We build wafer handlers for semiconductor fabs. Wafers leave their cassettes slightly off centre and turned at random, so we need a wafer aligner that bolts inside the handler.

1. It takes 150 mm wafers with a 57.5 mm flat and 200 mm wafers with a notch, up to 5 mm off centre, with no change-over.
2. It returns each wafer centred to ±0.15 mm and turned to a commanded angle to ±0.3°, within 10 s.
3. The robot comes from the front and hands over at 298 mm above our deck. Its forked blade is 4 mm thick with a 60 mm gap, and it lifts the wafer 3 mm to take it away.
4. Only the wafer's back may be touched, by material that drains static. Clean air flows downward; rubbing parts belong below the wafer.
5. A hand from above must not land on the wafer.
6. When our stop circuit cuts the drive supply, a held wafer stays held and nothing drops.
7. Supplies: 24 V DC, 3 A in all, with separate logic and drive feeds; air at 5.5 bar; vacuum 80 kPa below atmosphere. Connections: 6 mm tubes, a 9-pole D-sub and a 2 x 3-pole power plug.
8. Our deck has M4 threads at x ±84.5, y ±91.5 and x ±80.5, y ±105.5 mm from the pattern's middle. The hand-over centre lies 5.5 mm left of that middle and 34.5 mm toward the robot.
9. It fits within 250 mm width, 280 mm depth and 410 mm height, and weighs at most 9 kg, so that one person can fit it.
10. The surface that grips the wafer can be renewed with the module in place.
11. It works at 15 to 35 °C.
12. We need 300 a year. This is a premium product: accuracy comes before price, but waste does not.

The maker is a small precision machine and sheet-metal shop. It has no budget for moulds, and one technician builds each unit with hand tools.

# The design

## What the wafer asks for

The loads are small. A 200 mm wafer weighs 53 g, about 0.5 N. What counts is position, cleanliness and room for the robot. The rim must be seen all the way round and only the back may be touched, so a small vacuum chuck holds the middle and light measures the edge. Fingers that push on the rim would centre faster, but they touch what the brief forbids.

The blade's 60 mm gap limits the chuck. At 48 mm diameter it leaves 6 mm on each side.

## Centring with one slide

Correcting an offset seems to need two crossed slides. One is enough if the spindle first turns the offset onto the slide's direction. The slide then brings the wafer over six fixed pins, the chuck sinks and releases it, shifts under its true centre, and lifts it again. This costs a second grip but saves a motor, a screw, a pair of guides and a moving cable. The time allows it. For a 150 mm wafer, 62 mm of sliding at 30 mm/s, two turns at 60 rpm and 30 mm of lift at 50 mm/s take 4.7 s, before acceleration and vacuum delays.

Six pins stand at x ±50 and y -50, 0 and 50. A 150 mm wafer's flat lies 69.3 mm from its centre and a corner pin 70.7 mm, so the flat can miss a corner pin. With only four pins, the remaining three would put the wafer's centre on the edge of their triangle. The middle pair keeps it inside.

## Reading the rim

A red lamp shines down past the rim onto a line sensor in the table, 90 mm behind the pins' centre. The beam is 22 mm wide. The chuck stands at y = -10 for a 200 mm wafer and at y = 16 for a 150 mm one, so that both rim and flat stay in the light. That takes 26 mm of travel; the hard stops allow 30.

The lens has a focal length of 40 mm. A 100 mm lens would make straighter light, but would raise the hood from 370 to about 430 mm, past the limit. The price is blur: a 0.5 mm pinhole at 40 mm, with the wafer about 20 mm above the sensor, gives a soft edge of 20 x 0.5 / 40 = 0.25 mm. The software must find the middle of that slope, on pixels of 28.7 / 2048 = 0.014 mm.

## Two storeys under the table

Valves, connectors and the main board stand on the base. Four short posts carry a shelf with the slide above them. Three long posts carry the table. The fourth corner is taken by the shelf's ear and its post. Spigots in close-fitting seats locate every post, so the table returns to its place after service.

The plates are 6061 aluminium. A steel base of 178 x 237 x 10 mm would add about 2.1 kg to the estimated 7.65 kg and break the limit.

The lamp column, line sensor and rest pins all sit on the middle plate of the table. Two wings widen it to 226 mm and carry only the guard, so no part of the measurement crosses their seams.

## Slide, lift and spindle

The slide runs on two 10 mm hardened rods with long ball bushes. With 20 N on one rod in the middle of its 125 mm free span, sag is below 0.01 mm even with simply supported ends. A size 17 stepper turns an 8 x 2 ball screw. At stall it can push 2π x 0.26 / 0.002 x 0.9 = 735 N against a stop; the ball screw is rated for 1.3 kN and its support for 1.7 kN.

The lift needs two end heights and one halt, so an air cylinder does the work of a motor and screw. Its 12 mm bore gives 113 mm² x 0.55 MPa = 62 N, against about 7.5 N of weight. The 15 mm stroke ends on the cylinder's own bumpers, and a miniature rail does the guiding. A valve with a closed centre stops the lift when the drive supply is cut, and a balance spring takes 4 to 7 N of the weight.

A direct-drive spindle would be shorter, but a standard motor's solid shaft carries no vacuum. The hollow spindle therefore stands in its own two bearings beside the motor, with a 60:20 toothed belt. At 16 microsteps this also gives steps of 0.0375°. Vacuum enters through a rotary union in the tail.

The pad is static-dissipative PEEK. Its ring grooves alone cover 700 mm², which at 80 kPa hold 56 N.

## Keeping hands and dust away

An amber polycarbonate guard stands 27 mm above the table on two bars. At hand-over a centred 200 mm wafer stands out 14 mm past the table's front edge, and one that lies 5 mm off centre 14 + 5 = 19 mm, so the guard reaches 20 mm past that edge.

The wafer lies only 11 mm below the guard. A hand's 50 N would bend a 3 mm sheet 50 x 220³ / (4 x 2350 x 183 x 3³) = 11 mm between the bars, down to the wafer, even without holes. The guard is therefore 6 mm thick. Even if only the 183 - 12 x 8 = 87 mm between its rows of holes carried the hand, it would bend 50 x 220³ / (4 x 2350 x 87 x 6³) = 3 mm.

Clean air passes through 192 holes of 8 mm. They have the open area of 54 holes of 15 mm, which would let a fingertip through to the wafer. The gaps on either side of the hood are 4 mm for the same reason.

Sheet covers form a skirt round lift, belt and spindle, open at the bottom so that the air carries particles down and out.

## Making 300 a year

No piece needs a mould. Plates and blocks are milled, with corner radii that a normal cutter leaves. Posts, spindle and pad are turned. Covers and hood are laser cut and bent from 1 mm 5052 sheet, with reliefs at the bends. The guard is routed. Paired dowels enter one hole and one slot, so their spacing need not be exact.

Motors, ball screw, bushes, rail, cylinder, bearings, belt drive, valves, sensors, lens and filter are bought.

## Order of assembly

Posts, valves, connector panel and main board go on the base. The slide is built on its shelf and lowered onto the short posts. The lift base follows, then the deck with its finished spindle and belt drive. The table arrives with lamp and sensor already fitted. Chuck, hood, guard and covers close the unit. The screws are driven with hand tools.

## Check against the brief

1. Wafers: met. The beam covers a 200 mm rim 8 mm off centre and a 150 mm rim or flat 6 mm off, where 5 mm is asked. The flat governs: 6 mm off, it lies at y = 16 + 69.3 - 6 = 79.3, and the light starts at 90 - 11 = 79.
2. Accuracy and 10 s: to be tested. The soft edge of the shadow is the main risk to ±0.15 mm.
3. Hand-over: met for blade and wafer. The chuck's face is at 298 mm. There are 13 mm between wafer and pin tips for the blade. A wafer lifted 3 mm still clears the hood above it by 3.3 mm, and a 200 mm wafer that lies 5 mm off to one side clears the guard's bar by 2 mm. Whether the robot's wrist passes under the guard's front edge, 12 mm above the hand-over height, has to be settled with the buyer before release.
4. Contact: met; only static-dissipative PEEK touches the back, and all rubbing parts lie at least 28 mm below the wafer. The drain to earth through the spindle's bearings is to be measured. Particle count is to be tested. The slot round the chuck is open and has no extraction.
5. Hand guard: not met yet. At the front the guard covers a 200 mm wafer that lies 5 mm off centre with 20 - 19 = 1 mm to spare, and its holes and gaps are too small for a fingertip to reach the wafer. Between the bars a hand bends it 3 of the 11 mm down to the wafer. The middle of its front edge, 66 mm ahead of the bars, may by a rough estimate give three times as much, 9 mm, but over a wafer that the robot has lifted 3 mm only 11 - 3 = 8 mm are left. It needs a stiffer guard: 8 mm thick, it would give 9 x (6 / 8)³ = 4 mm. That guard has to be tried there with a hand from above, over a lifted wafer too, before release.
6. Stop: to be tested. Logic keeps the vacuum on and the lift valve closes. If the logic feed fails as well, the chuck vents.
7. Supplies and connections: the connections are met, with two 6 mm ports, a 9-pole D-sub and a 2 x 3-pole receptacle. The current budget is 0.5 A for logic + 2 A for drives = 2.5 A of the 3 A, to be tested.
8. Deck pattern and hand-over centre: met. The base has both sets of holes, and the chuck waits 5.5 mm left of their middle and 24.5 + 10 = 34.5 mm toward the robot.
9. Size: met, at 226 x 264 x 370 mm over guard and screw heads, within 250 x 280 x 410 mm. Mass is estimated at 7.65 kg; to be weighed.
10. Renewal: met. With the guard off, a key through the pad's centre releases hub and pad together.
11. Temperature: to be tested.
12. No moulds: met. 300 a year: not shown; machine and assembly hours for each unit have to be worked out. Cost: not costed; parts and work have to be priced before release.

Two more points stay open. The table's front left corner lies about 150 mm outside the line between its nearest posts, so nobody should lean there. Its bending under a hand has to be worked out before release, and a fourth post added on the shelf's ear if the table shifts. And the air lift runs on after its middle switch trips, so its halt above the pins, nominally 2.5 mm, must be set with the throttles and the switch on each unit.

design.py (build123d, millimetres) builds the pieces and their assembly, and ends with product, the parts list, where each made piece names the folder of its shop programs. Its other words: bodies: what moves as one, the first standing still; joins: how the copies of a body hold; joints: a tree, each at 0 in the pose drawn; stops: copies that meet at the end of a range; couples: gears, screws, belts and cables; springs: their two ends; order: each copy with the way it comes from, and how far; show: about six seconds of the product at work; stands: false if it is held, hung or bolted down; mounted: what a wall, door or bench holds; part_of: the larger machine; yearly: how many are made in a year; spec: the ratings, loads, sizes and flows of such a product; drives: what moves each axis; tools: tool points with their payload; unit: two parts of one bought reducer or screw; harnesses: wires and cables with their ends, holds and runs, cut to length. Part 1 of 5:

FILE: design.py
"""Wafer pre-aligner for 150 and 200 mm wafers: a vacuum chuck that spins, lifts and slides under an optical edge sensor.

The origin lies on the floor under the middle of the rest pins; the robot comes from -y. Plates that share hole patterns keep the
machine's x and y, with z = 0 at their underside. Pieces of the lift have the spindle's axis as their origin.
"""
import math

from build123d import *


UP, DOWN, LEFT, RIGHT, FRONT, REAR = (0, 0, 1), (0, 0, -1), (-1, 0, 0), (1, 0, 0), (0, -1, 0), (0, 1, 0)
SIDES = (-1, 1)
ON_FLOOR = (Align.CENTER, Align.CENTER, Align.MIN)

# Metric screws, by thread diameter
PITCH = {2.5: 0.45, 3: 0.5, 4: 0.7, 5: 0.8, 6: 1}
CLEARANCE = {2.5: 2.9, 3: 3.4, 4: 4.5, 5: 5.5}
COUNTERBORE = {2.5: 5, 3: 6, 4: 8, 5: 10}
THREAD_DEPTH = {2.5: 6.5, 3: 8, 4: 10}  # of blind holes
SOCKET_HEAD = {2.5: (4.5, 2), 3: (5.5, 2.5), 4: (7, 3), 5: (8.5, 4)}  # diameter, key
BUTTON_HEAD = {3: (5.7, 1.65, 2), 4: (7.6, 2.2, 2.5)}  # diameter, height, key
THIN_NUT = {6: (10, 3), 12: (15, 2.5)}  # across flats, height
SUNK_HEAD = 2.24  # head diameter over thread diameter, ISO 10642
WASHER_T, LARGE_WASHER_T, CLINCH_HOLE = 0.5, 0.8, 4.2
DOWEL_D, DOWEL_L, DOWEL_HOLE_DEPTH = 3, 10, 6
DOWEL_SLOT_L, DOWEL_SLOT_DEPTH = 4, 5.5  # for the second pin of each pair
PRESS_FIT, SLIP_FIT = 0.02, 0.02  # off the hole that keeps a pin; off a spigot in its H7 seat
DOWEL_PRESS_D = DOWEL_D - PRESS_FIT
SMALLEST_BORED, SEAT_REAM_STOCK, REAM_RUN_OUT = 8, 0.2, 0.6  # a smaller seat is reamed, after a drill that runs on past its end
EDGE_BREAK, CORNER_R, CENTRE_HOLE = 0.3, 3.5, 2.5
DRILL_POINT = 0.18  # its height over the diameter
SHEET_CORNER_R, BEND_RELIEF = 1, 2.5  # a relief is so many sheet thicknesses deep
SLEEVE_PLAY, SEAT_PLAY = 0.1, 0.2
BOARD_T, BOARD_HOLE, SMALL_BOARD_HOLE, STANDOFF_H, STANDOFF_STUD = 1.6, 3.2, 2.7, 6, 5
CORD, FACE_GROOVE = 1.5, 1.2  # O-ring cord, and the depth that squeezes a static ring 20%
PORT, PORT_DEPTH, HOSE_D = 5, 4.5, 4  # M5 air and vacuum ports

# Base and posts
FRAME_X, FRAME_Y = 5.5, 24.5  # middle of base, top plate and covers
BASE_W, BASE_T, BASE_CORNER = 178, 10, 15
BASE_L = 237
MOUNT_X, MOUNT_Y, MOUNT_STEP = 82.5, 98.5, (-2, 7)  # levelling thread from the middle; a bolt hole one step to each side
HOST_DOWELS = [(FRAME_X + side * 81, 15.5) for side in SIDES]
LONG_POST_D, LONG_POST_H = 15, 265
LONG_POSTS = [(69, -85.5), (69, 125), (-58, 125)]
SHORT_POST_D, SHORT_POST_H = 10, 89
SHORT_POSTS = [(-59, -80.5), (29.5, -69), (-42, 88), (29.5, 88)]
POST_FOOT_THREAD, LONG_POST_THREAD, SHORT_POST_THREAD = 4, 4, 3
LONG_SPIGOT_D, SHORT_SPIGOT_D, SPIGOT_L, SPIGOT_SEAT = 8, 7, 1.8, 2  # at both ends of the posts, they locate the table to the spindle
FOOT_SINK = 5  # screw seats above the base's underside
EARTH_AT = (-15, 125)  # a screw in the base and one under the top plate take the table's earth lead
NAMEPLATE, NAMEPLATE_AT = (48, 27.5, 0.5), (-6.5, -77)

# Shelf
SHELF_Z, SHELF_T = BASE_T + SHORT_POST_H, 10
SHELF_TOP = SHELF_Z + SHELF_T
SHELF_LEFT, SHELF_FRONT, EAR_LEFT, EAR_REAR = -47.5, -86, -64, -70
SHELF_REAR, SHELF_SINK = 115, 4.5

# Table, guard and covers
TABLE_Z, TABLE_T = BASE_T + LONG_POST_H, 8
TABLE_TOP = TABLE_Z + TABLE_T
TOP_W, TOP_L, TOP_SINK = 148, 241, 4
TABLE_FRONT, TOP_REAR = FRAME_Y - TOP_L / 2, FRAME_Y + TOP_L / 2
TABLE_W, TABLE_REAR, TABLE_R = 226, 118, 25
OPENING_W, OPENING_Y, OPENING_R = 51, (-37.5, 43), 20
WING_SCREWS_Y, WING_DOWELS_Y, WING_GRIP = (-60, 10, 80), (-45, 65), 23
REST_PINS = [(side * 50, y) for side in SIDES for y in (-50, 0, 50)]
PIN_D, PIN_H, PIN_R = 3, 2, 1
PIN_HOLE, PIN_STEM_D, PIN_STEM_L, BARB_PITCH = 2, 1.9, 4, 2
BARB = [(PIN_STEM_D, 0), (2.06, 1.2), (2.06, 1.7)]  # lead-in, and the land that grips in the reamed hole
PIN_STEM = [(d, start + z) for start in range(-PIN_STEM_L, 0, BARB_PITCH) for d, z in BARB]
BAR_T, BAR_L, BAR_H, BAR_CHAMFER = 6, 100, 27, 1
BAR_X = (TABLE_W - BAR_T) / 2
GUARD_SCREW_Y = 38
BAR_SCREW_Y, BAR_THREAD_DEPTH = 25, 9
BAR_RELIEF = (70, 5, 2.5)  # length, height, depth: room for the rim of a 200 mm wafer that turns 8 off centre
GUARD_Z, GUARD_T = TABLE_TOP + BAR_H, 6
GUARD_FRONT = TABLE_FRONT - 20  # covers a 200 mm wafer that lies 5 off centre at hand-over
GUARD_NOTCH_W, GUARD_NOTCH_Y = 116, 67
VENT_D, VENT_PITCH, VENT_X, VENT_Y = 8, 14, 98, (-99, 83)  # too small for a fingertip to reach the wafer
VENTS = [(x, y) for x in range(-VENT_X, VENT_X + 1, VENT_PITCH) for y in range(VENT_Y[0], VENT_Y[1] + 1, VENT_PITCH)
         if abs(x) > GUARD_NOTCH_W / 2 + VENT_D or y < GUARD_NOTCH_Y - VENT_D]
COVER_T, COVER_Z, COVER_W, COVER_FLANGE, COVER_THREAD = 1, 166, 147, 13, 4
COVER_EDGE_BREAK = 0.2  # brushed onto the cut edges that a hand meets
SKIRT_H = TABLE_Z - 0.5 - COVER_Z
COVER_LIP, COVER_LIP_L, COVER_RELIEF_W = 8, 176, 1.5  # stiffens the side cover's upper edge
SKIRT_SCREW_IN, SKIRT_SCREWS_Z = 6.5, (6, 100)  # from the end cover's outer face and its lower edge
SKIRT_SCREW_Y = TOP_L / 2 + COVER_T - SKIRT_SCREW_IN
SKIRT_HOLE = 4  # takes up the stray of both end covers' bends

# Slide
CHUCK_Y = -10  # where a 200 mm wafer is scanned
SLIDE_RANGE = (-2.5, 27.5)  # between the hard stops
ROD_D, ROD_X, ROD_Z, ROD_NECK_D, ROD_NECK_L = 10, 20.5, 136, 8.8, 5
ROD_FIT = 0.01  # g6
ROD_SEAT, ROD_THREAD = 9, 4  # a screw draws each rod onto the floor of its seat in the rear block
KEEPER_X, KEEPER_WASHER_D, KEEPER_SEAT_D = 13, 6, 6.5  # the front block slides on until the keepers' washers meet the rods' shoulders
BLOCK_W, FRONT_BLOCK_T, FRONT_BLOCK_H, BLOCK_SCREW_X = 69, 10, 36, 28
STOP_Z, STOP_OUT, STOP_L = 124.5, 9, 50
REAR_BLOCK_Y, REAR_BLOCK_T, REAR_BLOCK_H, REAR_BLOCK_DOWEL_X = 49, 13, 45, 20
REAR_FACE = REAR_BLOCK_Y + REAR_BLOCK_T
ROD_L = REAR_BLOCK_Y + ROD_SEAT - SHELF_FRONT
REAR_STOP_X, REAR_STOP_Z, REAR_STOP_L = 12, 119, 20
BUSH_D, BUSH_L, BUSH_KEEPER_DROP = 19, 55, 12.5
BUSH_GROOVE_D, BUSH_GROOVE_W, BUSH_GROOVE_SPAN, BUSH_SEAL_D = 18, 1.3, 44, 15
CARRIAGE_W, CARRIAGE_Z, CARRIAGE_H = 66, 114, 35
CARRIAGE_FRONT = SHELF_FRONT - STOP_OUT + STOP_L - SLIDE_RANGE[0]
CARRIAGE_REAR = CARRIAGE_FRONT + BUSH_L
SCREW_D, SCREW_LEAD, SCREW_L, JOURNAL_D, JOURNAL_L, DRIVE_END_L = 8, 2, 60, 6, 22.5, 7
JOURNAL_THREAD_L, JOURNAL_PITCH, SCREW_PASSAGE_D, NUT_SEAT_L = 8, 0.75, 9, 13
NUT_D, NUT_L, NUT_FLANGE_D, NUT_FLANGE_T, NUT_FLATS, NUT_PCD = 14, 16, 27, 4, 18, 21
NUT_HOLES = [(NUT_PCD / 2 * math.cos(math.radians(a)), NUT_PCD / 2 * math.sin(math.radians(a))) for a in (60, 120, 240, 300)]
SUPPORT_D, SUPPORT_L, SUPPORT_PCD, SUPPORT_SINK = 22, 13, 28, 4  # fixed-end support FK6, with a matched angular-contact pair
SUPPORT_FLANGE_D, SUPPORT_FLANGE_S, SUPPORT_FLANGE_T, SUPPORT_RECESS = 36, 28, 7, 3.5
SUPPORT_HOLES = [(i * SUPPORT_PCD / 8 ** 0.5, j * SUPPORT_PCD / 8 ** 0.5) for i in SIDES for j in SIDES]
SUPPORT_STACK_D, SUPPORT_STACK_L = 9.5, 17  # its inner rings and collar, which the nut clamps solid on the screw's shoulder
SCREW_SHOULDER_L, JOURNAL_NUT = 3, (12, 5)
SCREW_SHOULDER_Y = REAR_FACE - SUPPORT_L + SUPPORT_RECESS
COUPLING_D, COUPLING_L, COUPLING_Y, COUPLING_SCREW_IN = 16, 20, SCREW_SHOULDER_Y + JOURNAL_L, 3.5
MOTOR_PLATE_Y = 104  # both shafts end 7 deep in the coupling, short of its slits
MOTOR_PLATE, MOTOR_PLATE_SCREW_X, MOTOR_PLATE_DOWEL_X = (44, 8, 49), 8, 17
SLIDE_MOTOR_Y = MOTOR_PLATE_Y + MOTOR_PLATE[1]
MOTOR_S, MOTOR_L, MOTOR_PITCH, MOTOR_PILOT, MOTOR_SHAFT_D, MOTOR_SHAFT_L = 42.3, 34, 31, 22, 5, 24  # NEMA 17
MOTOR_HOLES = [(i * MOTOR_PITCH / 2, j * MOTOR_PITCH / 2) for i in SIDES for j in SIDES]
MOTOR_LEAD_BACK = 28.5
FLAT = 0.5  # depth of the flats under set screws

# Slot sensors and the slide's flag
SLOT_SENSOR_W, SLOT_SENSOR_H, SLOT_SENSOR_T, SLOT_SENSOR_PITCH, SLOT_GAP = 24, 12, 6, 18, 6
HOME_X, HOME_Z, OVERTRAVEL = -44.5, 121.5, 1  # middle between a slide sensor's screws; from its beam to the hard stop
FOOT_W, FOOT_L, FOOT_T, FOOT_WALL, FOOT_R, FOOT_SCREWS_Y = 6, 23, 6.5, 5, 2.5, (11, 19)
FLAG_T, FLAG_L, FLAG_REACH, FLAG_H = 1, 30, 7.5, 27.5
FLAG_SCREWS_Y, FLAG_SCREW_Z, FLAG_THREAD_DEPTH = (15, 25), 24.5, 5
FLAG_Z = HOME_Z - FLAG_T / 2
HOME_Y = CARRIAGE_FRONT + SLIDE_RANGE[0] + OVERTRAVEL + SLOT_SENSOR_T / 2
LIMIT_Y = CARRIAGE_FRONT + FLAG_L + SLIDE_RANGE[1] - OVERTRAVEL + SLOT_SENSOR_T / 2

# Lift
LIFT_STROKE = 15  # the cylinder's whole stroke: its piston stops on its own rubber bumpers, so that no thrust passes through the guide
PLATE_Z, PLATE_T, PLATE_SINK = CARRIAGE_Z + CARRIAGE_H, 6, 3.5
PLATE_TOP = PLATE_Z + PLATE_T
PLATE_SCREWS = [(side * 9, y) for side in SIDES for y in (-36, -8)]
PLATE_DOWELS, PLATE_LEFT, PLATE_EAR_W = [(-8, -29), (8, -1)], -36, 28
CYLINDER_X, CYLINDER_S, CYLINDER_L, CYLINDER_PITCH, CYLINDER_PORTS_Z = -40, 25, 37, 15.5, (5, 29.5)
CYLINDER_BORE, CYLINDER_CAP, PISTON_L = 12, 4, 11
CYLINDER_HOLES = [(i * CYLINDER_PITCH / 2, j * CYLINDER_PITCH / 2) for i in SIDES for j in SIDES]
CYLINDER_THREAD_DEPTH, PISTON_THREAD_DEPTH = 7, 6
PISTON_ROD_D, PISTON_ROD_OUT = 6, 3.5
PISTON_ROD_TOP = PLATE_TOP + CYLINDER_L + PISTON_ROD_OUT + LIFT_STROKE
FLOAT_D, FLOAT_FLANGE_D, FLOAT_FLANGE_T, FLOAT_HOLE, FLOAT_PLAY = 6, 10, 14, 7, 0.15  # the rod floats in the deck, so that only the rail guides
SWITCH, SWITCH_Z = (4, 5, 20), 1  # magnetic switch in the cylinder's groove
HAND_OVER = PIN_H + 2.5  # over the lower end: here the lift halts and the chuck is vented, just before the wafer meets the pins
HAND_OVER_LEAD = 6.5  # the middle switch trips so much sooner: the lift runs on until the exhaust has filled the hose behind its throttle
DECK_Z, DECK_T, DECK_W, DECK_EAR_W = PISTON_ROD_TOP + FLOAT_FLANGE_T, 6, 46, 16
DECK_TOP = DECK_Z + DECK_T
BACK_Y, BACK_T, BACK_X, BACK_Z = -23, 8, (-20, 30), 174  # rear face, from the spindle's axis
BACK_FRONT = BACK_Y - BACK_T
DECK_SCREWS_X, BACK_SINK = (-16, 0, 16), 4.5
RAIL_W, RAIL_H, RAIL_L, RAIL_PITCH, RAIL_SINK, GUIDE_H = 9, 6.5, 60, 20, 3.5, 10
RUNNER_W, RUNNER_L, RUNNER_STEEL_L, RUNNER_Z = 20, 39.9, 29.9, 207
RUNNER_HOLES = [(i * 7.5, j * 8) for i in SIDES for j in SIDES]
RAIL_Y, RAIL_Z = CHUCK_Y + BACK_FRONT - GUIDE_H, RUNNER_Z - LIFT_STROKE / 2
LIFT_COLUMN, LIFT_COLUMN_SCREW_X, LIFT_COLUMN_DOWEL_X = (36, 10, 76), 7, 14
LIFT_COLUMN_Y = RAIL_Y - LIFT_COLUMN[1] / 2
DATUM_LEDGE = 1  # rail and runner are pushed against it, so that the lift runs square to the chuck
CARRIAGE_BOARD_X, CARRIAGE_BOARD_Y = (34, 72), (-54, CARRIAGE_REAR)
CARRIAGE_BOARD_SCREWS = [(x, y) for x in (38, 68) for y in (-50, -3)]
CARRIAGE_BOARD_Z = PLATE_TOP + STANDOFF_H

# Balance spring: 4 N raised and 7 N lowered against the lift's 7.5 N. The cylinder's seals hold the rest, so that without air the lift
# neither falls nor rises. It is four diameters long and stands free between its seats
SPRING_AT = (-27.5, -22)  # from the spindle's axis
SPRING_D, SPRING_WIRE, SPRING_COILS, SPRING_FREE_L, SPRING_L = 13, 0.8, 9, 48, 30
SPRING_SEAT_D, SPRING_SEAT_DEPTH, SPRING_SPIGOT_D, SPRING_SPIGOT_L = 13.5, 1.5, 11, 2
SPRING_Z = DECK_Z + SPRING_SEAT_DEPTH - SPRING_L

# Spindle and its drive
SPINDLE_BEARING = (12, 24, 6, 15.8)  # 6901: bore, outside, width, inner ring
SPINDLE_D, SPINDLE_TAIL_D, SPINDLE_COLLAR_D, SPINDLE_COLLAR_H, SPINDLE_BORE = SPINDLE_BEARING[0], 10, 15.5, 1.5, 3
SPINDLE_NOSE_D, SPINDLE_NOSE_L, SHOULDER_D, SHOULDER_H = SPINDLE_D - SLIP_FIT, 11.5, 19, 4  # they centre the chuck and square it
LEAD_IN, SEAL_LEAD_IN = 0.5, 1.2
GRINDING_RELIEF, THREAD_RELIEF = (1, 0.3), (2, 0.8)  # width, depth
LOWER_BEARING_Z, SPACER_L = DECK_TOP - 1, 28.5  # the lower outer ring pilots the housing on the deck
UPPER_BEARING_Z = LOWER_BEARING_Z + SPINDLE_BEARING[2] + SPACER_L
BEARINGS_TOP = UPPER_BEARING_Z + SPINDLE_BEARING[2]
WAVE_D, WAVE_BORE, WAVE_T, WAVE_H, WAVES = 23.6, 19.6, 0.3, 1.2, 3  # on the upper outer ring, it preloads both bearings against the deck
HOUSING_D, HOUSING_LIP, HOUSING_THROAT, HOUSING_FLANGE_D, HOUSING_FLANGE_T, HOUSING_PCD = 30, 2, 21, 44, 4, 37
HOUSING_HOLES = [(i * HOUSING_PCD / 8 ** 0.5, j * HOUSING_PCD / 8 ** 0.5) for i in SIDES for j in SIDES]
LOCK_NUT_TOP, LOCK_NUT_H, LOCK_THREAD_L, LOCK_PITCH = DECK_Z - 0.5, 8, 9.5, 1
BELT_PITCH, BELT_W, BELT_TEETH, BELT_CENTRES, BELT_TAKE_UP = 2, 6, 100, 58.6, 3
SPINDLE_TEETH, MOTOR_TEETH, PULLEY_L, PULLEY_HUB_L = 60, 20, 16, 7
SPINDLE_HUB_D, SPINDLE_FLANGE_D, MOTOR_HUB_D = 22, 42, 16  # of the pulleys
PULLEY_Z = LOCK_NUT_TOP - LOCK_NUT_H - 0.5 - PULLEY_L
BELT_Z = PULLEY_Z + (PULLEY_L + PULLEY_HUB_L) / 2
DISC_D, DISC_T, DISC_HUB_D, DISC_H, DISC_SCREW_Z, NOTCH_W, NOTCH_DEPTH = 40, 1, 20, 6.5, 3.5, 2, 5
DISC_Z = PULLEY_Z - DISC_H
SPINDLE_Z = DISC_Z - LEAD_IN
SPIN_HOME_X, SPIN_HOME_Z, SPIN_HOME_STANDOFF = 24.5, DISC_Z + DISC_T / 2, 20

# Rotary union: it is screwed into the spindle's tail and runs on its own ball bearing; a fork keeps its hose branch from turning
UNION_D, UNION_H, UNION_REACH, UNION_HEXAGON, UNION_STEM = 10, 21, 20, (10, 4), (4, 12)
UNION_BRANCH = UNION_H - UNION_D / 2
FORK_W, FORK_H, FORK_REACH, FORK_SCREW_X = 22, 10, 14, 7.5
KEY_HOLE = 4.5  # in the lift column: with the lift raised, the fork comes off and lets the belt pass

# Chuck: takes the back of a 150 or 200 mm wafer
CHUCK_D, CHUCK_TOP, PAD_T = 48, TABLE_TOP + LIFT_STROKE, 3
HUB_Z = BEARINGS_TOP + SPINDLE_COLLAR_H + SHOULDER_H
HUB_H = CHUCK_TOP - PAD_T - HUB_Z
HUB_SEAT, HUB_SCREW_SINK = SPINDLE_NOSE_L + 0.5, 4.5
CHUCK_SCREW, CHUCK_SCREW_BORE, PAD_HOLE = (4, 12), 1.6, 4  # a hollow screw, captive under the pad, draws the hub down and jacks it off
DRIVE_PIN_D, DRIVE_PIN_L, DRIVE_PIN_OUT, DRIVE_PIN_R = 2.5, 8, 1.8, 9.1  # in the hub, for a notch in the spindle's shoulder
DRIVE_NOTCH_W = DRIVE_PIN_D + SLEEVE_PLAY
PAD_GROOVE_W, PAD_GROOVE_DEPTH, PAD_GROOVE_PITCH, PAD_GROOVE_COUNT, PAD_LAND, PAD_INNER_GROOVE_R = 1, 0.4, 1.5, 6, 2, 5
PAD_GROOVES_R = sorted([PAD_INNER_GROOVE_R, *[(CHUCK_D - PAD_GROOVE_W) / 2 - PAD_LAND - k * PAD_GROOVE_PITCH for k in range(PAD_GROOVE_COUNT)]])
PAD_SPOKES, PAD_SPOKE_W = (90, 210, 330), 2
NOSE_RING, RING_GROOVE_W, NOSE_RING_Z = 9.5, 2, HUB_Z + 7  # a radial O-ring, captive in the spindle's nose

# Places along the spindle, from its lower end
THREAD_AT, COLLAR_AT, NOSE_AT, RING_AT = (z - SPINDLE_Z for z in (PULLEY_Z + PULLEY_L, BEARINGS_TOP, HUB_Z, NOSE_RING_Z - RING_GROOVE_W / 2))
SHOULDER_AT, SPINDLE_L = NOSE_AT - SHOULDER_H, NOSE_AT + SPINDLE_NOSE_L
RING_GROOVE = (SPINDLE_D, RING_AT, RING_GROOVE_W, FACE_GROOVE)
SPINDLE_RELIEFS = {"tail": (SPINDLE_TAIL_D, THREAD_AT - GRINDING_RELIEF[0], *GRINDING_RELIEF), "thread": (SPINDLE_D, THREAD_AT + LOCK_THREAD_L, *THREAD_RELIEF),
                   "journal": (SPINDLE_D, COLLAR_AT - GRINDING_RELIEF[0], *GRINDING_RELIEF), "nose": (SPINDLE_D, NOSE_AT, *GRINDING_RELIEF)}
SPINDLE_FLAT_AT, SPINDLE_FLAT_L = 1.5, 12  # under the set screws of disc and pulley

# Edge sensor: at 4 MHz it reads 1870 lines a second, one to each 0.34 of a 200 mm rim at 60 rpm, so that one turn finds offset and notch.
# The beam covers that rim lying 8 off centre, and both rim and flat of a 150 mm wafer lying 6 off
BEAM_Y = 90
HOOD_W, HOOD_FRONT, HOOD_TOP, HOOD_H, HOOD_T = 108, 70, 368, 63, 1
HOOD_SCREW_X, HOOD_SIDE_SCREW_Z, HOOD_SEAM = 26, 311, 0.3
COLUMN_W, COLUMN_T, COLUMN_H = HOOD_W - 2 * HOOD_T, 8, HOOD_TOP - HOOD_T - TABLE_TOP
COLUMN_TAPER = (1.5, 30)  # leads the hood on and leaves room for the stray of its bends
COLUMN_Y, COLUMN_SCREWS_X, COLUMN_DOWEL_X = TOP_REAR - COLUMN_T / 2, (-40, -14, 14, 40), 27
ARM_W, ARM_T, ARM_Z, ARM_NOSE, ARM_CHAMFER, ARM_SCREW_X, ARM_SINK, BEAM_D = 42, 10, 308, 18.5, 6, 11, 4.5, 22
TUBE_D, TUBE_PILOT, TUBE_SCREW_X = 35, 1, 15
TUBE_Z = ARM_Z + ARM_T - TUBE_PILOT
LENS_D, LENS_EDGE, LENS_BULGE, LENS_CLEAR, LENS_SEAT, LENS_FOCUS = 25, 2, 4.2, 23, 3.9, 35.9
PINHOLE_D, PINHOLE_T, DIFFUSER_T, STOP_DISC_D, DIFFUSER_RING = 0.5, 0.2, 1, 10, 6
PINHOLE_Z = TUBE_Z + LENS_SEAT + LENS_FOCUS
TUBE_TOP = PINHOLE_Z + PINHOLE_T + DIFFUSER_T + FACE_GROOVE
TUBE_STEPS, TUBE_THROAT = [(LENS_D + SLEEVE_PLAY, LENS_SEAT), (LENS_CLEAR, 20), (14, 33)], 5  # bores and their depths
LAMP_BOARD_X, LAMP_BOARD_Y, LAMP_SCREW_X = (-15, 15), (-12, 34), 10.5
LAMP_WIRE_HOLE, LAMP_WIRE_HOLE_D = (28, 131), 9
FILTER, FILTER_SEAT_R, WINDOW, SENSOR_POCKET = (10, 30, 1), 2, (4, 26), (16, 48, 5)
LEAD_POCKET, LEAD_POCKET_X = (38, 38, 3), 31
LINE_SENSOR, LINE_SENSOR_SEAT, LINE_SENSOR_WINDOW = (9.7, 41.6, 2.5), 1, (9, 38, 0.7)  # DIP-24
SENSOR_BOARD_X, SENSOR_BOARD_Y = (-18, 52), (BEAM_Y - 27, BEAM_Y + 27)
SENSOR_BOARD_SCREWS, SENSOR_BOARD_THREAD_DEPTH = [(x, BEAM_Y + side * 23) for x in (-14, 48) for side in SIDES], 5.2

# Connector panel
PANEL_X, PANEL_T, PANEL_H, PANEL_Y = -66.5, 2, 74.5, (-79, 15)  # outer face
PANEL_IN = PANEL_X + PANEL_T
PANEL_FOOT, PANEL_FOOT_FRONT, PANEL_SCREWS = 29.5, -65, [(-43, -60), (-43, 8)]
PANEL_RELIEF_W, PANEL_GAP, DSUB_WINDOW_GAP = 2, 0.5, 1
AIR_Y, VACUUM_Y, BULKHEAD_Z = -59, -29.5, 59  # push-in ports for 6 mm tube
BULKHEAD_THREAD, BULKHEAD_IN, BULKHEAD_OUT = 12, 7, 13
DSUB_Y, DSUB_Z, DSUB_PITCH, DSUB_BACK, JACK_H = -36.5, 28, 25, 4.5, 5  # 9-pole D-sub, IEC 60807-3
DSUB_SHELL, DSUB_FLANGE, DSUB_PIN_PITCH, DSUB_ROW_PITCH = (16.3, 7.9, 2.5), (30.8, 12.5), 2.77, 2.84
DSUB_PINS = [((k - (count - 1) / 2) * DSUB_PIN_PITCH, row * DSUB_ROW_PITCH / 2) for row, count in ((1, 5), (-1, 4)) for k in range(count)]
PLUG_SHELL, PLUG_NECK = (33, 16, 22), (18.5, 15, 16.5)  # the plug's shell and its cable clamp
POWER_Y, POWER_Z, POWER_BODY, POWER_PITCH, POWER_OUT, POWER_IN = -61.5, 25, (10, 14), 4.2, 9.5, 19  # Mini-Fit, 2 x 3 poles

# Valves
VALVE_PLATE_X, VALVE_PLATE_T, VALVE_PLATE_Y, VALVE_PLATE_H = -12.5, 5, (-51, 25), 62
VALVE_PLATE_SCREWS_Y, HOSE_WINDOW = (-24, 18), (-39, 19, 16, 9)  # window: y, z, length, height
LIFT_VALVE, LIFT_VALVE_Y, LIFT_VALVE_Z, LIFT_COIL_L = (15, 44, 22), -38, 39, 26  # its length and both coils
LIFT_VALVE_X = VALVE_PLATE_X + (VALVE_PLATE_T + LIFT_VALVE[0]) / 2
LIFT_VALVE_SCREWS, LIFT_PORT_Z, LIFT_SUPPLY_Y = [(9, 0), (20, 0)], 5.5, 29  # from the middle of its front face
MANIFOLD_X, MANIFOLD_Y, MANIFOLD_Z = -28, -22, 38  # middle of the vacuum valve's seat
MANIFOLD_LEFT, MANIFOLD_L, MANIFOLD_H = -7, 32, 26
MANIFOLD_RIGHT = VALVE_PLATE_X - VALVE_PLATE_T / 2 - MANIFOLD_X
MANIFOLD_SCREWS, PASSAGE_D, PASSAGE_Z, SUPPLY_PORT_Y, SWITCH_PORT_Y = [(21, -9.5), (27, 7)], 2.5, 4.5, 13, 19
PORT_DRILL_DEPTH, PORT_DRILL_PAST = 7, 0.5  # in line with a passage; past the middle of one that it meets
VACUUM_VALVE, VACUUM_VALVE_FLANGE, VACUUM_VALVE_SCREW_Z = (12, 28, 14), 4, 9.5
FITTING_H, ELBOW_H, ELBOW_REACH, THROTTLE_REACH, VACUUM_SWITCH_REACH = 13, 9, 15, 17, 32
VACUUM_FILTER_D, VACUUM_FILTER_L = 11.5, 34

# Main board
MAIN_BOARD_X, MAIN_BOARD_Y, MAIN_BOARD_Z = (7, 75), (-44, 76), BASE_T + STANDOFF_H
MAIN_BOARD_TOP = MAIN_BOARD_Z + BOARD_T
MAIN_BOARD_SCREWS = [(71, -39.5), (71, 72), (11, 72), (11, 12), (44, 1)]
SINK, SINK_X, SINK_FOOT, SINK_GAP, SINK_SCREW_Y = (23, 48, 14), 19.5, 7, 2, 20.5
SINK_SLOTS, SINK_SLOT_W, SINK_SLOT_DEPTH, SINK_SLOT_PITCH = 7, 3, 8, 4.5
SINK_Y = MAIN_BOARD_Y[0] + SINK[1] / 2
DRIVERS = {"SPIN": (SINK_X, SINK_Y - 8.5), "SLIDE": (SINK_X, SINK_Y + 7.5)}
DRIVER, DRIVER_LEAD_PITCH, DRIVER_SPAN, THERMAL_PAD = (9.7, 4.4, 1.2), 0.65, 6.4, (11, 6)  # HTSSOP-28 under a 1 mm pad
RIBBON_X, HEADER_PINS_Y, PIN_PITCH = 53, 6, 2.54  # 16-way box header, angled out over the board's edge

# Holds of the moving cables: the ribbon rolls in a U between two clamps, the lift's wires swing between two clips
RIBBON_CLAMP, RIBBON_GROOVE, RIBBON_SCREW_X, RIBBON_STANDOFF = (34, 10, 3), (21, 0.4), 13.5, 20
RIBBON_FEET = [(RIBBON_X, 14, SHELF_Z), (RIBBON_X, 32, PLATE_TOP)]  # under the fixed and the moving clamp
RIBBON_STANDOFFS = [(x + side * RIBBON_SCREW_X, y, z) for x, y, z in RIBBON_FEET for side in SIDES]
RIBBON_ARM_X, RIBBON_ARM_W, RIBBON_ARM_T, RIBBON_ARM_SCREWS_X = (10, 72), 12, 5, (15, 29)
CLIP_BORE, CLIP_T, CLIP_W, CLIP_REACH, CLIP_STANDOFF = 3, 1, 8, 7, 30
DECK_CLIP = (19, 29)  # from the spindle's axis

# The boards' sockets, J1 onward: series, middle of the pins, turn, and whether it hangs underneath
SOCKETS = {
    "Main board": {"power": ("XH", (36, -12), 90), "vacuum valve": ("PH", (45, -20), 90), "host": ("PH", (12, 60), 90), "lift valve": ("PH", (20.5, 70), 0),
                   "vacuum switch": ("PH", (12, 47), 90), "slide sensor": ("XH", (32, 70), 0), "slide motor": ("XH", (38, 13), 90),
                   "edge sensor": ("PH", (69, 52), 90), "ribbon": ("angled IDC", (RIBBON_X, MAIN_BOARD_Y[0] + HEADER_PINS_Y), -90),
                   "slide limit": ("ZH", (45, 70), 0)},  # each 3-pole socket is of another series, so that the 5 V and 24 V sensors can't be swapped
    "Carriage board": {"ribbon": ("IDC", (RIBBON_X, 6.5), -90), "spin motor": ("XH", (62, -16), -90), "spin sensor": ("PH", (50, -28), 90),
                       "lift switches": ("PH", (50, -43), 90)},
    "Sensor board": {"edge sensor": ("PH", (46, BEAM_Y), 90, True), "lamp": ("PH", (28, BEAM_Y + 16), 0, True)},
    "Lamp board": {"lamp": ("PH", (0, 28), 0, True)},
}
PHASES = ("A1", "A2", "B1", "B2")
SOCKET_NETS = {  # from pin 1 onward
    "power": ["LOGIC_IN", "GND", "DRIVE_IN", "GND"],
    "host": ["READY", "TXD", "RXD", "HOST_READY", "GND"],  # RS-232, pins 1 to 5 of the D-sub
    "vacuum valve": ["+24V", "VACUUM_COIL"], "vacuum switch": ["+24V", "GRIPPED", "GND"],
    "lift valve": ["LOWER_COIL", "+24V_DRIVE", "+24V_DRIVE", "RAISE_COIL"],
    "slide sensor": ["+5V", "SLIDE_HOME", "GND"], "slide limit": ["+5V", "SLIDE_LIMIT", "GND"], "spin sensor": ["+5V", "SPIN_HOME", "GND", "CHUCK"],
    "slide motor": [f"SLIDE_{phase}" for phase in PHASES], "spin motor": [f"SPIN_{phase}" for phase in PHASES],
    "lift switches": ["DOWN_SWITCH", "GND", "MIDDLE_SWITCH", "GND", "UP_SWITCH", "GND"], "lamp": ["+5V", "LAMP_RETURN"],
    "edge sensor": ["+5V", "GND", "LINE_CLOCK", "LINE_START", "LINE_END", "LAMP_ON", "VIDEO", "GND"],
    "ribbon": ["+24V", "+5V", "SPIN_HOME", "LIFT_DOWN", "LIFT_UP", "LIFT_MIDDLE", "GND", "GND", *[f"SPIN_{phase}" for phase in PHASES for core in range(2)]],
}
TIE_MOUNT = (10, 10, 3.5)


def at(point, way=UP, across=None):
    """A place whose z points along way, and whose x along across."""
    across = across or (REAR if way[0] else RIGHT)
    return Location(Plane(origin=point, x_dir=across, z_dir=way))


def block(xs, ys, zs, mode=Mode.ADD):
    """A box between the given limits."""
    with Locations((min(xs), min(ys), min(zs))):
        Box(*(abs(b - a) for a, b in (xs, ys, zs)), align=Align.MIN, mode=mode)


def boss(d, height, point=(0, 0, 0), way=UP, mode=Mode.ADD):
    """A cylinder that stands on point."""
    with Locations(at(point, way)):
        Cylinder(d / 2, height, align=ON_FLOOR, mode=mode)


def hexagon(flats, z, height, mode=Mode.ADD):
    with BuildSketch(Plane.XY.offset(z)) as outline:
        RegularPolygon(flats / 2, 6, major_radius=False)
    extrude(outline.sketch, height, mode=mode)


def turned(*profile):
    """Revolves a closed profile of (diameter, z) about z."""
    with BuildSketch(Plane.XZ) as section:
        Polygon(*[(d / 2, z) for d, z in profile], align=None)
    revolve(section.sketch, Axis.Z)


def drilled(points, face, d, depth):
    """Holes into the face that looks along face."""
    with Locations(*[at(p, face) for p in points]):
        Cylinder(d / 2, depth, align=(Align.CENTER, Align.CENTER, Align.MAX), mode=Mode.SUBTRACT)


def tapped(points, face, m, depth=None):
    """Blind threads, with the tap drill running on for two pitches."""
    depth = depth or THREAD_DEPTH[m]
    drilled(points, face, m - PITCH[m], depth + 2 * PITCH[m])
    drilled(points, face, m, depth)


def counterbored(points, face, m, sink, depth):
    drilled(points, face, CLEARANCE[m], depth)
    drilled(points, face, COUNTERBORE[m], sink)


def countersunk(points, face, m, depth, sink=0):
    drilled(points, face, CLEARANCE[m], depth)
    r = SUNK_HEAD * m / 2 + sink
    with Locations(*[at(p, face) for p in points]):
        Cone(m / 2, r, r - m / 2, align=(Align.CENTER, Align.CENTER, Align.MAX), mode=Mode.SUBTRACT)


def dowel_holes(points, face, depth=DOWEL_HOLE_DEPTH):
    drilled(points, face, DOWEL_D, depth)  # H7


def dowel_hole_and_slot(first, second, face, slot_depth=DOWEL_SLOT_DEPTH):
    """The hole locates the piece. The slot points at it, so that the second pin only sets the angle, whatever their distance strays."""
    dowel_holes([first], face)
    with BuildSketch(Plane(origin=second, x_dir=Vector(second) - Vector(first), z_dir=face)) as slot:
        SlotOverall(DOWEL_SLOT_L, DOWEL_D)  # H9 across
    extrude(slot.sketch, -slot_depth, mode=Mode.SUBTRACT)


def dowel_seats(points, face, depth=DOWEL_L / 2):
    drilled(points, face, DOWEL_PRESS_D, depth)


def post_seats(points, face, d):
    drilled(points, face, d, SPIGOT_SEAT)  # H7
    if d < SMALLEST_BORED:
        drilled(points, face, d - SEAT_REAM_STOCK, SPIGOT_SEAT + REAM_RUN_OUT)


def bent_angle(plane, leg_x, leg_y, t, radius=None):
    """Section of a square bend, as a rule with an inside radius of t; its outer corner lies on the plane's origin."""
    radius = radius or t
    with BuildSketch(plane) as section:
        Polygon((0, 0), (leg_x, 0), (leg_x, t), (t, t), (t, leg_y), (0, leg_y), align=None)
        fillet(section.vertices().sort_by_distance((t, t, 0))[0], radius)
        fillet(section.vertices().sort_by_distance((0, 0, 0))[0], radius + t)
    return section.sketch


def dsub_outline(grown=0):
    """The D of the socket's shell, wide side up, grown by so much all round."""
    w, h, r = DSUB_SHELL
    with BuildSketch() as outline:
        Trapezoid(w - 2 * r, h - 2 * r, 80, rotation=180)
        offset(amount=r + grown)
    return outline.sketch


def rims(piece):
    """The outer edges of the lowest and the highest face."""
    faces = piece.faces().filter_by(Axis.Z).sort_by(Axis.Z)
    return faces[0].outer_wire().edges() + faces[-1].outer_wire().edges()


def on(points, z):
    return [(x, y, z) for x, y in points]


# Frame

def mount_holes(step):
    return [(FRAME_X + i * (MOUNT_X + step * MOUNT_STEP[0]), FRAME_Y + j * (MOUNT_Y + step * MOUNT_STEP[1])) for i in SIDES for j in SIDES]


def make_base():
    with BuildPart() as base:
        with BuildSketch() as outline:
            with Locations((FRAME_X, FRAME_Y)):
                Rectangle(BASE_W, BASE_L)
            chamfer(outline.vertices(), BASE_CORNER)
        extrude(amount=BASE_T)
        chamfer(rims(base), EDGE_BREAK)
        drilled(on(mount_holes(-1) + mount_holes(1), BASE_T), UP, CLEARANCE[4], BASE_T)  # the host's bolts
        drilled(on(mount_holes(0), BASE_T), UP, 4, BASE_T)  # M4 levelling screws
        dowel_holes(on(HOST_DOWELS, BASE_T), UP, BASE_T)
        counterbored(on(LONG_POSTS + SHORT_POSTS, 0), DOWN, 4, FOOT_SINK, BASE_T)
        post_seats(on(LONG_POSTS, BASE_T), UP, LONG_SPIGOT_D)
        post_seats(on(SHORT_POSTS, BASE_T), UP, SHORT_SPIGOT_D)
        counterbored([(VALVE_PLATE_X, y, 0) for y in VALVE_PLATE_SCREWS_Y], DOWN, 3, FOOT_SINK, BASE_T)
        drilled(on([*PANEL_SCREWS, *MAIN_BOARD_SCREWS, EARTH_AT], BASE_T), UP, 3, BASE_T)  # M3
    return base.part


def post(d, height, spigot, top_thread):
    """The lower shoulder lies on z = 0."""
    with BuildPart() as rod:
        Cylinder(d / 2, height, align=ON_FLOOR)
        chamfer(rims(rod), EDGE_BREAK)
        boss(spigot - SLIP_FIT, height + 2 * SPIGOT_L, (0, 0, -SPIGOT_L))
        chamfer(rims(rod), EDGE_BREAK)
        tapped([(0, 0, -SPIGOT_L)], DOWN, POST_FOOT_THREAD)
        tapped([(0, 0, height + SPIGOT_L)], UP, top_thread)
    return rod.part


def make_long_post():
    return post(LONG_POST_D, LONG_POST_H, LONG_SPIGOT_D, LONG_POST_THREAD)


def make_short_post():
    return post(SHORT_POST_D, SHORT_POST_H, SHORT_SPIGOT_D, SHORT_POST_THREAD)


BLOCK_SCREWS = [(side * BLOCK_SCREW_X, y) for y in (SHELF_FRONT + FRONT_BLOCK_T / 2, REAR_BLOCK_Y + REAR_BLOCK_T / 2) for side in SIDES]
MOTOR_PLATE_SCREWS = [(side * MOTOR_PLATE_SCREW_X, MOTOR_PLATE_Y + MOTOR_PLATE[1] / 2) for side in SIDES]
SHELF_DOWELS = [(side * x, y) for x, y in ((REAR_BLOCK_DOWEL_X, REAR_BLOCK_Y + REAR_BLOCK_T / 2), (MOTOR_PLATE_DOWEL_X, MOTOR_PLATE_Y + MOTOR_PLATE[1] / 2))
                for side in SIDES]
FOOT_SCREWS = [(HOME_X, foot + y) for foot in (HOME_Y, LIMIT_Y) for y in FOOT_SCREWS_Y]
RIBBON_ARM_SCREWS = [(x, RIBBON_FEET[0][1]) for x in RIBBON_ARM_SCREWS_X]


def make_shelf():
    with BuildPart() as shelf:
        with BuildSketch() as outline:
            Polygon((EAR_LEFT, SHELF_FRONT), (BLOCK_W / 2, SHELF_FRONT), (BLOCK_W / 2, SHELF_REAR), (SHELF_LEFT, SHELF_REAR),
                    (SHELF_LEFT, EAR_REAR), (EAR_LEFT, EAR_REAR), align=None)
            fillet(outline.vertices().sort_by_distance((SHELF_LEFT, EAR_REAR, 0))[0], CORNER_R)
        extrude(amount=SHELF_T)
        chamfer(rims(shelf), EDGE_BREAK)
        drilled(on(SHORT_POSTS, SHELF_T), UP, CLEARANCE[3], SHELF_T)
        post_seats(on(SHORT_POSTS, 0), DOWN, SHORT_SPIGOT_D)
        counterbored(on(BLOCK_SCREWS + MOTOR_PLATE_SCREWS, 0), DOWN, 4, SHELF_SINK, SHELF_T)
        drilled(on(FOOT_SCREWS + RIBBON_ARM_SCREWS, SHELF_T), UP, 3, SHELF_T)  # M3
        dowel_seats(on(SHELF_DOWELS, SHELF_T), UP, SHELF_T)
    return shelf.part


def make_nameplate():
    with BuildPart() as plate:
        with BuildSketch():
            RectangleRounded(*NAMEPLATE[:2], SHEET_CORNER_R)
        extrude(amount=NAMEPLATE[2])
    return plate.part


# Table, guard and covers

COLUMN_DOWELS = [(side * COLUMN_DOWEL_X, COLUMN_Y) for side in SIDES]


def make_top_plate():
    with BuildPart() as plate:
        with Locations((FRAME_X, FRAME_Y)):
            Box(TOP_W, TOP_L, TABLE_T, align=ON_FLOOR)
        chamfer(rims(plate), EDGE_BREAK)
        with BuildSketch():  # the chuck's opening and the beam's window
            with Locations((0, sum(OPENING_Y) / 2)):
                RectangleRounded(OPENING_W, OPENING_Y[1] - OPENING_Y[0], OPENING_R)
            with Locations((0, BEAM_Y)):
                SlotOverall(WINDOW[1], WINDOW[0], rotation=90)
        extrude(amount=TABLE_T, mode=Mode.SUBTRACT)
        with BuildSketch(Plane.XY.offset(TABLE_T)):  # the filter's seat
            with Locations((0, BEAM_Y)):
                RectangleRounded(FILTER[0] + SEAT_PLAY, FILTER[1] + 2 * FILTER_SEAT_R, FILTER_SEAT_R)
        extrude(amount=-FILTER[2], mode=Mode.SUBTRACT)
        with BuildSketch():  # room for the line sensor
            with Locations((0, BEAM_Y)):
                RectangleRounded(*SENSOR_POCKET[:2], CORNER_R)
        extrude(amount=SENSOR_POCKET[2], mode=Mode.SUBTRACT)
        with BuildSketch():  # and for its board's vias and clipped leads
            with Locations((LEAD_POCKET_X, BEAM_Y)):
                RectangleRounded(*LEAD_POCKET[:2], CORNER_R)
        extrude(amount=LEAD_POCKET[2], mode=Mode.SUBTRACT)
        counterbored(on(LONG_POSTS, TABLE_T), UP, 4, TOP_SINK, TABLE_T)
        post_seats(on(LONG_POSTS, 0), DOWN, LONG_SPIGOT_D)
        drilled(on(REST_PINS, TABLE_T), UP, PIN_HOLE, TABLE_T)  # H7
        drilled([(x, COLUMN_Y, TABLE_T) for x in COLUMN_SCREWS_X], UP, CLEARANCE[4], TABLE_T)
        dowel_seats(on(COLUMN_DOWELS, TABLE_T), UP, TABLE_T)
        drilled([(*LAMP_WIRE_HOLE, TABLE_T)], UP, LAMP_WIRE_HOLE_D, TABLE_T)
        tapped(on([*SENSOR_BOARD_SCREWS, EARTH_AT], 0), DOWN, 3, SENSOR_BOARD_THREAD_DEPTH)
        for side in SIDES:
            x = FRAME_X + side * TOP_W / 2
            tapped([(x, y, TABLE_T / 2) for y in WING_SCREWS_Y], (side, 0, 0), 3)
            dowel_seats([(x, y, TABLE_T / 2) for y in WING_DOWELS_Y], (side, 0, 0))
            tapped([(FRAME_X, FRAME_Y + side * TOP_L / 2, TABLE_T / 2)], (0, side, 0), COVER_THREAD)
    return plate.part


def table_outline(front=TABLE_FRONT):
    with BuildSketch() as outline:
        with Locations((0, (front + TABLE_REAR) / 2)):
            RectangleRounded(TABLE_W, TABLE_REAR - front, TABLE_R)
    return outline.sketch


def wing(side):
    seam, edge = FRAME_X + side * TOP_W / 2, side * TABLE_W / 2
    width = abs(edge - seam)
    with BuildPart() as plate:
        extrude(table_outline(), TABLE_T)
        block((seam, 2 * edge), (-TOP_L, TOP_L), (0, TABLE_T), Mode.INTERSECT)
        chamfer(rims(plate), EDGE_BREAK)
        counterbored([(edge, y, TABLE_T / 2) for y in WING_SCREWS_Y], (side, 0, 0), 3, width - WING_GRIP, width)
        dowel_hole_and_slot(*[(seam, y, TABLE_T / 2) for y in WING_DOWELS_Y], (-side, 0, 0))
        drilled([(side * BAR_X, j * BAR_SCREW_Y, TABLE_T) for j in SIDES], UP, CLEARANCE[3], TABLE_T)
    return plate.part


def make_left_wing():
    return wing(-1)


def make_right_wing():
    return wing(1)


def make_rest_pin():
    with BuildPart() as pin:
        Cylinder(PIN_D / 2, PIN_H, align=ON_FLOOR)
        fillet(pin.edges().sort_by(Axis.Z)[-1], PIN_R)
        turned((0, -PIN_STEM_L), *PIN_STEM, (PIN_STEM_D, 0), (0, 0))
    return pin.part


def make_spacer_bar():
    """The wafer passes on its -x side."""
    with BuildPart() as bar:
        Box(BAR_T, BAR_L, BAR_H, align=ON_FLOOR)
        chamfer(bar.edges().filter_by(Axis.Z), BAR_CHAMFER)
        with BuildSketch(Plane.YZ.offset(-BAR_T / 2)), Locations((0, CHUCK_TOP - TABLE_TOP)):
            SlotOverall(*BAR_RELIEF[:2])
        extrude(amount=BAR_RELIEF[2], mode=Mode.SUBTRACT)
        tapped([(0, j * GUARD_SCREW_Y, BAR_H) for j in SIDES], UP, 3)
        tapped([(0, j * BAR_SCREW_Y, 0) for j in SIDES], DOWN, 3, BAR_THREAD_DEPTH)
    return bar.part


def make_guard():
    with BuildPart() as guard:
        extrude(table_outline(GUARD_FRONT), GUARD_T)
        with BuildSketch():
            with Locations((0, TABLE_REAR)):  # notch round the hood
                RectangleRounded(GUARD_NOTCH_W, 2 * (TABLE_REAR - GUARD_NOTCH_Y), CORNER_R)
            with Locations(*VENTS):
                Circle(VENT_D / 2)
            with GridLocations(2 * BAR_X, 2 * GUARD_SCREW_Y, 2, 2):
                Circle(CLEARANCE[3] / 2)
        extrude(amount=GUARD_T, mode=Mode.SUBTRACT)
        chamfer(rims(guard).group_by(Axis.Z)[-1], EDGE_BREAK)
    return guard.part


def make_end_cover(brushed=True):
    """Its outer face lies on y = 0; the flanges take the side covers."""
    height, flat = TABLE_TOP - COVER_Z, COVER_W / 2 - BEND_RELIEF * COVER_T
    with BuildPart() as cover:
        extrude(bent_angle(Plane((-COVER_W / 2, 0, 0)), COVER_W / 2, COVER_FLANGE, COVER_T), SKIRT_H - COVER_T)
        mirror(about=Plane.YZ)
        block((-flat, flat), (0, COVER_T), (0, height))
        block((-TOP_W / 2, TOP_W / 2), (0, COVER_T), (SKIRT_H, height))  # the band over the top plate's edge
        if brushed:
            edges = rims(cover) + cover.edges().filter_by(Axis.Z).filter_by_position(Axis.Z, SKIRT_H, height)
            chamfer(edges - edges.group_by(SortBy.LENGTH)[0], COVER_EDGE_BREAK)  # along the sheet, not across it
        drilled([(0, 0, height - TABLE_T / 2)], FRONT, CLEARANCE[COVER_THREAD], COVER_T)
        drilled([(COVER_W / 2, SKIRT_SCREW_IN, z) for z in SKIRT_SCREWS_Z], RIGHT, CLINCH_HOLE, COVER_W)
    return cover.part


def make_side_cover(brushed=True):
    """Its outer face lies on x = 0; the lip turns in between the posts."""
    half, notch, relief = TOP_L / 2 - COVER_T, COVER_LIP_L / 2 + COVER_RELIEF_W, BEND_RELIEF * COVER_T
    with BuildPart() as cover:
        block((0, COVER_T), (-half, half), (0, SKIRT_H))
        fillet(cover.edges().filter_by(Axis.X), SHEET_CORNER_R)
        if brushed:
            chamfer(cover.faces().filter_by(Axis.X).edges(), COVER_EDGE_BREAK)
        block((0, COVER_T), (-notch, notch), (SKIRT_H - relief, SKIRT_H), Mode.SUBTRACT)
        extrude(bent_angle(Plane((0, -COVER_LIP_L / 2, SKIRT_H), RIGHT, REAR), COVER_LIP, relief, COVER_T), COVER_LIP_L)
        drilled([(0, j * SKIRT_SCREW_Y, z) for j in SIDES for z in SKIRT_SCREWS_Z], LEFT, SKIRT_HOLE, COVER_T)
    return cover.part

# Slide: each block has its front face on y = 0

def make_front_block():
    z = ROD_Z - SHELF_TOP
    keepers = [(side * KEEPER_X, 0, z) for side in SIDES]
    with BuildPart() as end:
        block((-BLOCK_W / 2, BLOCK_W / 2), (0, FRONT_BLOCK_T), (0, FRONT_BLOCK_H))
        chamfer(end.edges(), EDGE_BREAK)
        drilled([(side * ROD_X, 0, z) for side in SIDES], FRONT, ROD_D, FRONT_BLOCK_T)  # H7
        drilled(keepers, FRONT, KEEPER_SEAT_D, ROD_NECK_L)
        drilled(keepers, FRONT, 3, FRONT_BLOCK_T)  # M3
        drilled([(0, 0, STOP_Z - SHELF_TOP)], FRONT, 6, FRONT_BLOCK_T)  # M6
        tapped([(side * BLOCK_SCREW_X, FRONT_BLOCK_T / 2, 0) for side in SIDES], DOWN, 4)
    return end.part


def make_rear_block():
    z = ROD_Z - SHELF_TOP
    rods = [(side * ROD_X, 0, z) for side in SIDES]
    with BuildPart() as end:
        block((-BLOCK_W / 2, BLOCK_W / 2), (0, REAR_BLOCK_T), (0, REAR_BLOCK_H))
        chamfer(end.edges(), EDGE_BREAK)
        drilled(rods, FRONT, ROD_D, ROD_SEAT)  # H7
        drilled(rods, FRONT, CLEARANCE[ROD_THREAD], REAR_BLOCK_T)
        drilled([(0, 0, z)], FRONT, SUPPORT_D, REAR_BLOCK_T)  # H7, for the support FK6
        drilled([(x, 0, z + dz) for x, dz in SUPPORT_HOLES], FRONT, 3, REAR_BLOCK_T)  # M3
        drilled([(REAR_STOP_X, 0, REAR_STOP_Z - SHELF_TOP)], FRONT, 6, REAR_BLOCK_T)  # M6
        tapped([(side * BLOCK_SCREW_X, REAR_BLOCK_T / 2, 0) for side in SIDES], DOWN, 4)
        dowel_hole_and_slot(*[(side * REAR_BLOCK_DOWEL_X, REAR_BLOCK_T / 2, 0) for side in SIDES], DOWN)
    return end.part


def make_guide_rod():
    d = ROD_D - ROD_FIT
    with BuildPart() as rod:
        turned((0, CENTRE_HOLE * math.cos(math.radians(30))), (CENTRE_HOLE, 0), (ROD_NECK_D, 0), (ROD_NECK_D, ROD_NECK_L), (d, ROD_NECK_L), (d, ROD_L), (0, ROD_L))
        chamfer(rims(rod), EDGE_BREAK)
        tapped([(0, 0, ROD_L)], UP, ROD_THREAD)
    return rod.part


def make_carriage():
    z = ROD_Z - CARRIAGE_Z
    with BuildPart() as carriage:
        block((-CARRIAGE_W / 2, CARRIAGE_W / 2), (0, BUSH_L), (0, CARRIAGE_H))
        chamfer(carriage.edges(), EDGE_BREAK)
        drilled([(side * ROD_X, 0, z) for side in SIDES], FRONT, BUSH_D, BUSH_L)  # H7
        drilled([(0, BUSH_L, z)], REAR, SCREW_PASSAGE_D, BUSH_L)
        drilled([(0, BUSH_L, z)], REAR, NUT_D + SEAT_PLAY, NUT_SEAT_L)  # the nut is tightened where the screw puts it
        tapped([(x, BUSH_L, z + dz) for x, dz in NUT_HOLES], REAR, 3)
        for y, face in ((0, FRONT), (BUSH_L, REAR)):  # washers keep the bushes in
            tapped([(side * ROD_X, y, z - BUSH_KEEPER_DROP) for side in SIDES], face, 3)
        tapped([(x, y - CARRIAGE_FRONT, CARRIAGE_H) for x, y in PLATE_SCREWS], UP, 3)
        dowel_seats([(x, y - CARRIAGE_FRONT, CARRIAGE_H) for x, y in PLATE_DOWELS], UP)
        tapped([(-CARRIAGE_W / 2, y, FLAG_Z + FLAG_SCREW_Z - CARRIAGE_Z) for y in FLAG_SCREWS_Y], LEFT, 3, FLAG_THREAD_DEPTH)
    return carriage.part


def sleeve(bore, d, length):
    with BuildPart() as ring:
        Cylinder(d / 2, length, align=ON_FLOOR)
        Hole(bore / 2)
    return ring.part


def make_motor_plate():
    (w, t, h), z = MOTOR_PLATE, ROD_Z - SHELF_TOP
    with BuildPart() as plate:
        block((-w / 2, w / 2), (0, t), (0, h))
        chamfer(plate.edges(), EDGE_BREAK)
        drilled([(0, 0, z)], FRONT, MOTOR_PILOT + SLEEVE_PLAY, t)  # NEMA 17
        drilled([(x, 0, z + dz) for x, dz in MOTOR_HOLES], FRONT, CLEARANCE[3], t)
        tapped([(side * MOTOR_PLATE_SCREW_X, t / 2, 0) for side in SIDES], DOWN, 4)
        dowel_hole_and_slot(*[(side * MOTOR_PLATE_DOWEL_X, t / 2, 0) for side in SIDES], DOWN)
    return plate.part
